**Background**

Chip plants cut silicon wafers and moulded panels into dies on dicing saws. The work is stuck on tape and fed under a spinning blade in jets of water. Moulded panels clog ordinary blades. We need a throw-away hub blade for saws of the 2-inch class, changed by an operator with the plant's handling jig.

**Goals**

- Cut a 0.775 mm wafer and 0.03 mm of tape in one pass, with 0.2 mm clear under the hub and at least 0.05 mm of radius to wear away.
- Kerf at most 0.12 mm, wobble included.
- Keep water and swarf moving in the kerf.
- 50,000 blades a year, at a factory cost of at most €20 each.

**Constraints**

- Spindle: 19.05 mm; bore tolerance band at most 0.010 mm.
- Mount: flat land, 21 to 31 mm in diameter, standing 1 mm proud.
- Nut: flat face, 21 to 37 mm in diameter, clamping with 1,000 N.
- Jig: grips a dovetail boss at the nut face, 39 mm across its theoretical sharp edge, walls leaning in 30° from the axis. The jaws bear 0.5 to 1.4 mm from the nut face.
- Outside diameter 55.56 ±0.05 mm, set by the saw; overall thickness at most 5 mm.
- Speed up to 45,000 rpm, with stress below half of yield.
- Cutting force 5 N at the rim; the drive must hold five times the resulting torque.
- Mass at most 20 g; balance grade G1 at 45,000 rpm.
- At most 1 ohm from rim to bore, because the saw finds its height by electrical contact.
- Deionised water and silicon slurry, 15 to 40 °C.

# The design

**What the cut asks of the rim**

The free rim has to cover 0.775 mm of wafer, 0.03 mm of tape, a 0.2 mm gap and 0.05 mm of wear: 1.055 mm. Tolerances take more. The outside diameter may be 0.05 mm small (0.025 mm on the radius), the hub may be turned 0.15 mm large (0.075 mm), and coatings at the hub's edge add 0.015 mm. That makes 1.17 mm before any run-out of the hub, and I set the exposure at 1.2 mm and the hub at 53.16 mm across.

The kerf limit sets the thickness. A rim of 0.100 ±0.005 mm with 0.003 mm of side run-out cuts at most 0.108 mm. The exposure is then 12 times the thickness, so the rim is delicate and everything behind it must be flat and stiff.

At 45,000 rpm the rim moves at 131 m/s. The cutting torque is small: 5 N × 27.78 mm = 0.14 N m.

**An aluminium hub, because of the 20 g**

A steel hub of this shape, about 5 cm³, would weigh 39 g. Cut down to the limit, a steel boss 1.5 mm high takes about 10 g and leaves enough for a flange only 0.6 mm thick. That has about a tenth of the bending stiffness of a 2 mm aluminium flange. Aluminium 7075-T6 keeps the thick flange, and the whole blade weighs 14.6 g.

Spin hardly loads it. For a plain disc the bore stress is about 0.83 × 2,800 kg/m³ × (4,712 rad/s)² × (0.0266 m)² = 37 MPa, or about 40 MPa with the ring's pull, against a yield near 500 MPa.

**Clamped by friction, without a key**

A key would carry the torque, but it would put mass off the axis. Friction is enough: 1,000 N × 0.15 × 13 mm = 1.95 N m on the mount's land alone, 14 times the cutting torque.

The seat is 31.3 mm across and sunk 0.5 mm, so a flat bench cannot touch it when the blade is laid face down. Its 45° wall opens outward to lead the mount's land in. The nut presses on the boss, and its force goes through solid aluminium. The ring starts at 47.3 mm, well outside the clamp.

**Growing the ring apart from the hub**

The rim must be hard, thin and full of abrasive. Nickel electroformed with 4 to 8 µm diamond does this: the nickel wears, dull grains fall out and fresh ones appear. The ring is listed as nickel alloy 200 and ordered as diamond-filled electroformed nickel.

One way is to grow the whole ring on the hub and etch away the aluminium behind the rim. That gives a continuous metal bond. But at about 25 µm an hour each masked hub spends four hours in the bath, and then the clamp faces must be shielded from hot lye.

The cost target decides for the other way. A 0.08 mm foil is grown separately, cut, and bedded on the finished hub. Only a 0.01 mm skin of nickel and diamond is then grown on each exposed face, in about 24 minutes. Foil and two skins make the 0.10 mm rim.

**Holding a foil flat**

Solder would conduct well, but a low-melting one freezes near 139 °C. Cooling by 119 K, aluminium shrinks more than nickel by about 10 × 10⁻⁶ × 119 × 26.6 mm = 0.03 mm on the radius, which pulls the rim into a cone. Cold-curing silver-filled epoxy avoids that and still conducts.

Epoxy must not set the ring's height, so the foil rests on two lands, each 0.4 mm wide. Between them is a bed up to 0.05 mm deep, which holds about 8 mm³. A pilot of 47.27 mm centres the ring's 47.30 mm hole. It is 0.06 mm high, 0.02 mm below the foil's top, so at nominal size a flat curing weight presses on the ring alone. The general tolerance could use up that gap, so the pilot's top is gauged and held, like the lands, within a zone 0.01 mm wide. With the foil's own zone of 0.004 mm, at least 0.02 − 0.005 − 0.005 − 0.002 = 0.008 mm is left.

Over the bed alone, 336 mm², the cutting torque shears the epoxy at about 0.02 MPa. Spin loads it more, by about 0.9 MPa on average if the ring carried none of its own pull, still to be tested. The plated skin bridges both edges of the joint. It connects ring to hub metal to metal and keeps water out of the epoxy.

**Slits that always reach the kerf**

A plain rim is stronger, but it gives swarf no pocket. At full depth the rim is below the wafer's surface over about 27.7° of its turn. Sixteen slits stand 22.5° apart, so the whole mouth of at least one is always in the kerf; twelve, at 30°, would leave moments without a whole one.

Each slit is 1.1 mm wide and 0.8 mm deep, nearly the full depth of the cut. That leaves 0.4 mm of unbroken rim outside the hub. The roots are round, with a 0.55 mm radius, to ease the stress there.

Behind the rim the hub thins along a 30° cone to an edge 0.2 mm thick, which lets the jet reach the rim's back.

**Making it run true**

The hub is turned from stress-relieved bar. Bore and outside are finished in one chucking, for balance. Seat, lands and pilot are cut in the other, so that the ring's plane follows the seat. Lands and nut face may each run out 0.002 mm from the seat; the nut face is lapped. The dovetail has a 0.3 mm root radius and a 0.2 mm edge radius, each held to ±0.1 mm, which leave a straight wall from 0.3 to 1.75 mm for the jaws.

The foil is laser-cut, since diamond would ruin a punch and die. Its hole is ground. Play at the pilot and the pilot's own position can set the foil 0.036 mm off centre, and grinding from the bore removes that error. The skin adds 0.01 mm all round, so a foil cut at 55.56 mm would at worst come true only at about 55.51 mm, the lower limit, with nothing left for the laser's error. The foil is therefore cut at 55.86 mm and ground back to 55.56 mm on the hub. Its slits are cut 0.95 mm deep, to keep 0.8 mm after grinding.

The electroformed foil, epoxy and plating chemicals are bought in.

**Order of assembly**

1. Turn, lap and measure the hub. Zincate its band, add 5 µm of nickel, and lay the hub on its boss.
2. Meter epoxy into the bed and round the pilot. Lower the ring from above and cure it cold under a flat weight.
3. Mask the hub, then plate ring and seams with nickel and diamond.
4. Grind and dress the rim on an arbor in the bore; electropolish the free rim.
5. Balance, gauge, check continuity, rinse, dry and pack.

**Check against the brief**

- **Depth, gap and wear:** met at nominal sizes, missed at the worst limits. About 0.18 mm is left to wear at nominal sizes and 0.08 mm at the worst limits of size, with the hub's outside turned true to its bore. But the general tolerance lets that outside run out 0.1 mm, which leaves 0.08 − 0.05 = 0.03 mm of the 0.05 mm asked. It needs a run-out limit of its own, which isn't in the model yet.
- **Kerf:** to be tested. It is at most 0.108 mm if the rim holds its thickness and run-out limits.
- **Water and swarf:** to be tested on moulded panels.
- **Volume:** the processes suit 50,000 a year; plating capacity is to be tested.
- **Cost:** not costed; parts, plating and labour must be summed against the €20 before release. The separate foil, short plating time and one-piece hub serve it.
- **Spindle, mount and nut:** met. The bore is H5, a 0.009 mm band; the flat clamp faces cover both mating rings.
- **Jig:** met by size, with the grip to be tested in the plant's jig. A 0.5 mm root under the general tolerance could grow to 0.7 mm and reach 0.25 mm into the jaws' strip, so both radii have limits of their own. At its largest, 0.4 mm, and with the boss 0.05 mm low, the root ends 2.15 − 1.5 × 0.4 = 1.55 mm from the nut face. The edge, at most 0.3 mm, ends at 1.5 × 0.3 = 0.45 mm. The jaws bear between them, from 0.5 to 1.4 mm.
- **Outside diameter:** met by grinding, and gauged on every blade. The general tolerance lets the foil be 0.15 mm small and run out 0.1 mm from its hole, and it may sit 0.036 mm off centre. At worst the rim comes true at 55.86 + 0.02 − 0.15 − 0.1 − 2 × 0.036 = 55.558 mm, above the lower limit of 55.51 mm. The larger foil costs some more grinding.
- **Thickness:** met, 4.23 mm over the skin, of 5 mm allowed.
- **Stress:** met in the hub, about 40 MPa against half of yield, 250 MPa. Even unsupported, the ring averages 8,200 kg/m³ × (4,712 rad/s)² × (0.0257 m)² = 120 MPa, or about 150 MPa across the 3.33 mm of its 4.13 mm width left at the slits, against a yield of 800 MPa. A notch factor of 2 to 3 at the slit roots would make that 300 to 450 MPa, and half of yield is 400 MPa. The peak there, with the hub's support, must be worked out before release and then tested by spinning.
- **Drive:** met, 14 times the cutting torque where five are asked.
- **Mass:** met, 14.6 g of 20 g.
- **Balance and resistance:** to be tested on each blade. G1 lets the centre of mass lie only 1 mm/s ÷ 4,712 rad/s = 0.0002 mm off the axis, but the bore's band alone lets the blade sit 0.0045 mm off on the spindle. The buyer must say whether the grade applies on an arbor or on the spindle, which would need a closer fit. The place where balancing takes metal off has still to be drawn.
- **Water, slurry and temperature:** to be tested with a wet soak of the bond.

The weak spots follow from these choices. A side force of about 2.5 N at one point may bend the rim for good, an estimate still to be tested, so the blade is handled only by its boss. The epoxy joint needs soak and spin tests before release. Bare aluminium beside nickel corrodes if left wet, so blades must be dried and stored with desiccant.

design.py (build123d, millimetres) builds the pieces and their assembly, and ends with product, the parts list, where each made piece names the folder of its shop programs. Its other words: bodies: what moves as one, the first standing still; joins: how the copies of a body hold; order: each copy with the way it comes from, and how far; show: about six seconds of the product at work; stands: false if it is held, hung or bolted down; mounted: what a wall, door or bench holds; spins: how it spins; part_of: the larger machine; yearly: how many are made in a year; spec: the ratings, loads, sizes and flows of such a product; tolerances: datums, sizes and fits that matter, by piece.

FILE: design.py
from math import radians, tan

from build123d import *


BLADE_D = 55.56  # hub blade of the 2-inch class
BORE_D = 19.05  # slides on the 0.750 inch blade spindle
EXPOSURE = 1.2  # free rim: a 0.775 wafer, the cut into the tape, a gap and wear
RPM = 45000  # top speed
RUNOUT = 0.002  # of each face that sets the rim's plane, from the seat

GRIT = "synthetic diamond 4 to 8 um, 12.5% by volume"  # for silicon
FOIL_D = BLADE_D + 0.3  # as laser-cut; the ring is drawn as ground back to the blade's diameter
FOIL = (
    f"electroformed sulfamate nickel, 550 HV, yield 800 MPa, filled throughout with {GRIT}, "
    f"laser-cut at {FOIL_D:.2f} mm across with its slits open to the edge, then ground on the hub to {BLADE_D} mm"
)
RIM_T = 0.1  # finished, over the grit: it sets the kerf
SKIN = 0.01  # nickel-diamond grown on each face, and over both seams, once the ring is on the hub
RING_T = RIM_T - 2 * SKIN  # the foil, which is drawn without its skin
RING_ID = 47.3
EDGE_BEVEL = 0.02  # the rim is dressed on both sides
SLITS = 16
SLIT_W = 1.1
SLIT_DEPTH = 0.8

HUB_D = BLADE_D - 2 * EXPOSURE
HUB_T = 4.2  # down to the nut face
BORE_CHAMFER = 0.5  # at both ends
SEAT_D = 31.3  # sunk face that bears on the spindle's mount
SEAT_DEPTH = 0.5  # its wall slopes at 45 degrees
FLANGE_T = 2
LAND = 0.2  # edge of the hub behind the rim
CONE_ANGLE = 30  # from the ring's plane, lets the water jet reach the rim
BOSS_D = 39  # takes the saw's nut
GRIP_ANGLE = 30  # dovetail for the handling jig
GRIP_ROOT_R = 0.3
GRIP_EDGE_R = 0.2
GRIP_R_TOL = 0.1  # either way on both radii, keeps them clear of the jig's jaws

# Band under the ring: a pilot centres it, two lands set its plane, and the bed between them takes the epoxy
PILOT_H = 0.06
PILOT_PLAY = 0.03  # on the diameter, 0.02 over the hub's nickel
BED_LAND = 0.4
BED_DEPTH = 0.05  # runs out toward the rim
BED_RAMP = 0.2

BOSS_H = HUB_T - FLANGE_T
SEAT_Z = HUB_T - SEAT_DEPTH
BAND_Z = HUB_T - PILOT_H
NECK_D = BOSS_D - 2 * BOSS_H * tan(radians(GRIP_ANGLE))
CONE_D = HUB_D - 2 * (BAND_Z - LAND - BOSS_H) / tan(radians(CONE_ANGLE))
PILOT_D = RING_ID - PILOT_PLAY
BED_ID = RING_ID + 2 * BED_LAND
BED_OD = HUB_D - 2 * BED_LAND

# Places at which the faces are gauged and the rim is loaded
SEAT_MID = (BORE_D + SEAT_D) / 4
PILOT_MID = (SEAT_D + PILOT_D) / 4
LAND_MID = (BED_OD + HUB_D) / 4
TOOTH = Rot(Z=180 / SLITS) * Pos(BLADE_D / 2, 0, BAND_Z + RING_T / 2)


def make_hub():
    with BuildPart() as hub:
        with BuildSketch(Plane.XZ) as section:
            Polygon(
                (BORE_D / 2, 0),
                (BOSS_D / 2, 0),
                (NECK_D / 2, BOSS_H),
                (CONE_D / 2, BOSS_H),
                (HUB_D / 2, BAND_Z - LAND),
                (HUB_D / 2, BAND_Z),
                (BED_OD / 2, BAND_Z),
                (BED_ID / 2 + BED_RAMP, BAND_Z - BED_DEPTH),
                (BED_ID / 2, BAND_Z),
                (PILOT_D / 2, BAND_Z),
                (PILOT_D / 2, HUB_T),
                (SEAT_D / 2 + SEAT_DEPTH, HUB_T),
                (SEAT_D / 2, SEAT_Z),
                (BORE_D / 2, SEAT_Z),
                align=None,
            )
            fillet(section.vertices().sort_by_distance((BOSS_D / 2, 0))[0], GRIP_EDGE_R)
            fillet(section.vertices().sort_by_distance((NECK_D / 2, BOSS_H))[0], GRIP_ROOT_R)
            chamfer(section.vertices().group_by(Axis.X)[0], BORE_CHAMFER)
        revolve(axis=Axis.Z)
    return hub.part


def make_cutting_ring():
    with BuildPart() as ring:
        with BuildSketch():
            Circle(BLADE_D / 2)
            Circle(RING_ID / 2, mode=Mode.SUBTRACT)
        extrude(amount=RING_T)
        chamfer(ring.edges().filter_by(GeomType.CIRCLE).sort_by(SortBy.RADIUS)[-2:], EDGE_BEVEL)
        # Slits with round roots carry water in and swarf out
        with BuildSketch():
            with PolarLocations(BLADE_D / 2, SLITS):
                SlotOverall(2 * SLIT_DEPTH, SLIT_W)
        extrude(amount=RING_T, mode=Mode.SUBTRACT)
    return ring.part


if __name__ == "__main__":
    assembly = Compound(children=[
        Location((0, 0, 0)) * make_hub(),  # Hub-1
        Location((0, 0, BAND_Z)) * make_cutting_ring(),  # Cutting ring-1
    ])

product = {
    "name": "Hub dicing blade",
    "yearly": 50000,
    "part_of": "wafer dicing saw",
    "pieces": {
        "Hub": {"folder": "hub", "material": "aluminium 7075-T6", "finish": "aluminium"},
        "Cutting ring": {"folder": "cutting_ring", "material": "nickel alloy 200", "stock": FOIL, "finish": "nickel"},
    },
    "bodies": {"blade": ["Hub-1", "Cutting ring-1"]},
    # Cold-curing silver-filled epoxy, metered to fill the bed and the gap at the pilot, holds the ring down on its lands.
    # The plated skin then joins ring and hub metal to metal at both seams, and shuts the water out of the epoxy
    "joins": [["Cutting ring-1", "Hub-1", "glue"]],
    "stands": False,
    "mounted": ["Hub-1"],
    "spins": {"axis": [0, 0, 1], "at": [0, 0, 0]},
    "order": [{"put": ["Hub-1"]}, {"put": ["Cutting ring-1"], "from": [0, 0, 1], "travel": 10}],
    "show": [{"move": {"spin": 720}, "seconds": 6, "steady": True}],
    # A face's place only shifts the kerf, and the saw is aligned to that; its run-out is what makes the rim wobble
    "tolerances": {
        "Hub": {
            "general": "ISO 2768-fH",
            "datums": [[SEAT_MID, 0, SEAT_Z], [BORE_D / 2, 0, SEAT_Z / 2]],
            "features": [
                {"at": [BORE_D / 2, 0, SEAT_Z / 2], "size": "H5", "ra": 0.4},  # bore
                {"at": [PILOT_D / 2, 0, HUB_T - PILOT_H / 2], "size": "h6", "position": 0.02},  # pilot
                {"at": [PILOT_MID, 0, HUB_T], "place": 0.01},  # pilot's top, stays below the foil's
                {"at": [SEAT_MID, 0, 0], "place": 0.005, "runout": RUNOUT, "ra": 0.2},  # nut face, lapped from the seat
                {"at": [LAND_MID, 0, BAND_Z], "place": 0.01, "runout": RUNOUT, "ra": 0.4},  # lands, cut in one chucking with the seat
            ],
        },
        "Cutting ring": {
            "general": "ISO 2768-fH",
            "datums": [[LAND_MID, 0, 0], [RING_ID / 2, 0, RING_T / 2]],
            "features": [
                {"at": [RING_ID / 2, 0, RING_T / 2], "size": "H6"},  # hole
                {"at": [LAND_MID, 0, RING_T], "place": 0.004},  # thickness of the foil
            ],
        },
    },
    "spec": {
        "mates": [["Hub-1", "hub blade", [0, 0, SEAT_Z], [0, 0, 1]]],
        "size": [BLADE_D, BLADE_D, BAND_Z + RING_T],
        "grams": 14.6,
        "rpm": RPM,
        "wafer": 300,
        "wetted": ["Hub-1", "Cutting ring-1"],
        "meets": ["DI water"],
        "use": "wet",
        "range_c": [15, 40],
        # Each finished blade is gauged on an arbor, from its bore and seat
        "rim": {
            "diameter": [BLADE_D - 0.05, BLADE_D + 0.05], "thickness": [RIM_T - 0.005, RIM_T + 0.005],
            "side_runout": 0.003, "radial_runout": 0.005, "most_ohms_to_bore": 1,
        },
        # Limits of the dovetail's radii
        "grip": {
            "root_radius": [GRIP_ROOT_R - GRIP_R_TOL, GRIP_ROOT_R + GRIP_R_TOL],
            "edge_radius": [GRIP_EDGE_R - GRIP_R_TOL, GRIP_EDGE_R + GRIP_R_TOL],
        },
        # Cutting force along the rim, midway between two slits
        "loads": [{"on": "Cutting ring-1", "newtons": 5, "way": list(TOOTH.y_axis.direction), "at": list(TOOTH.position)}],
    },
}
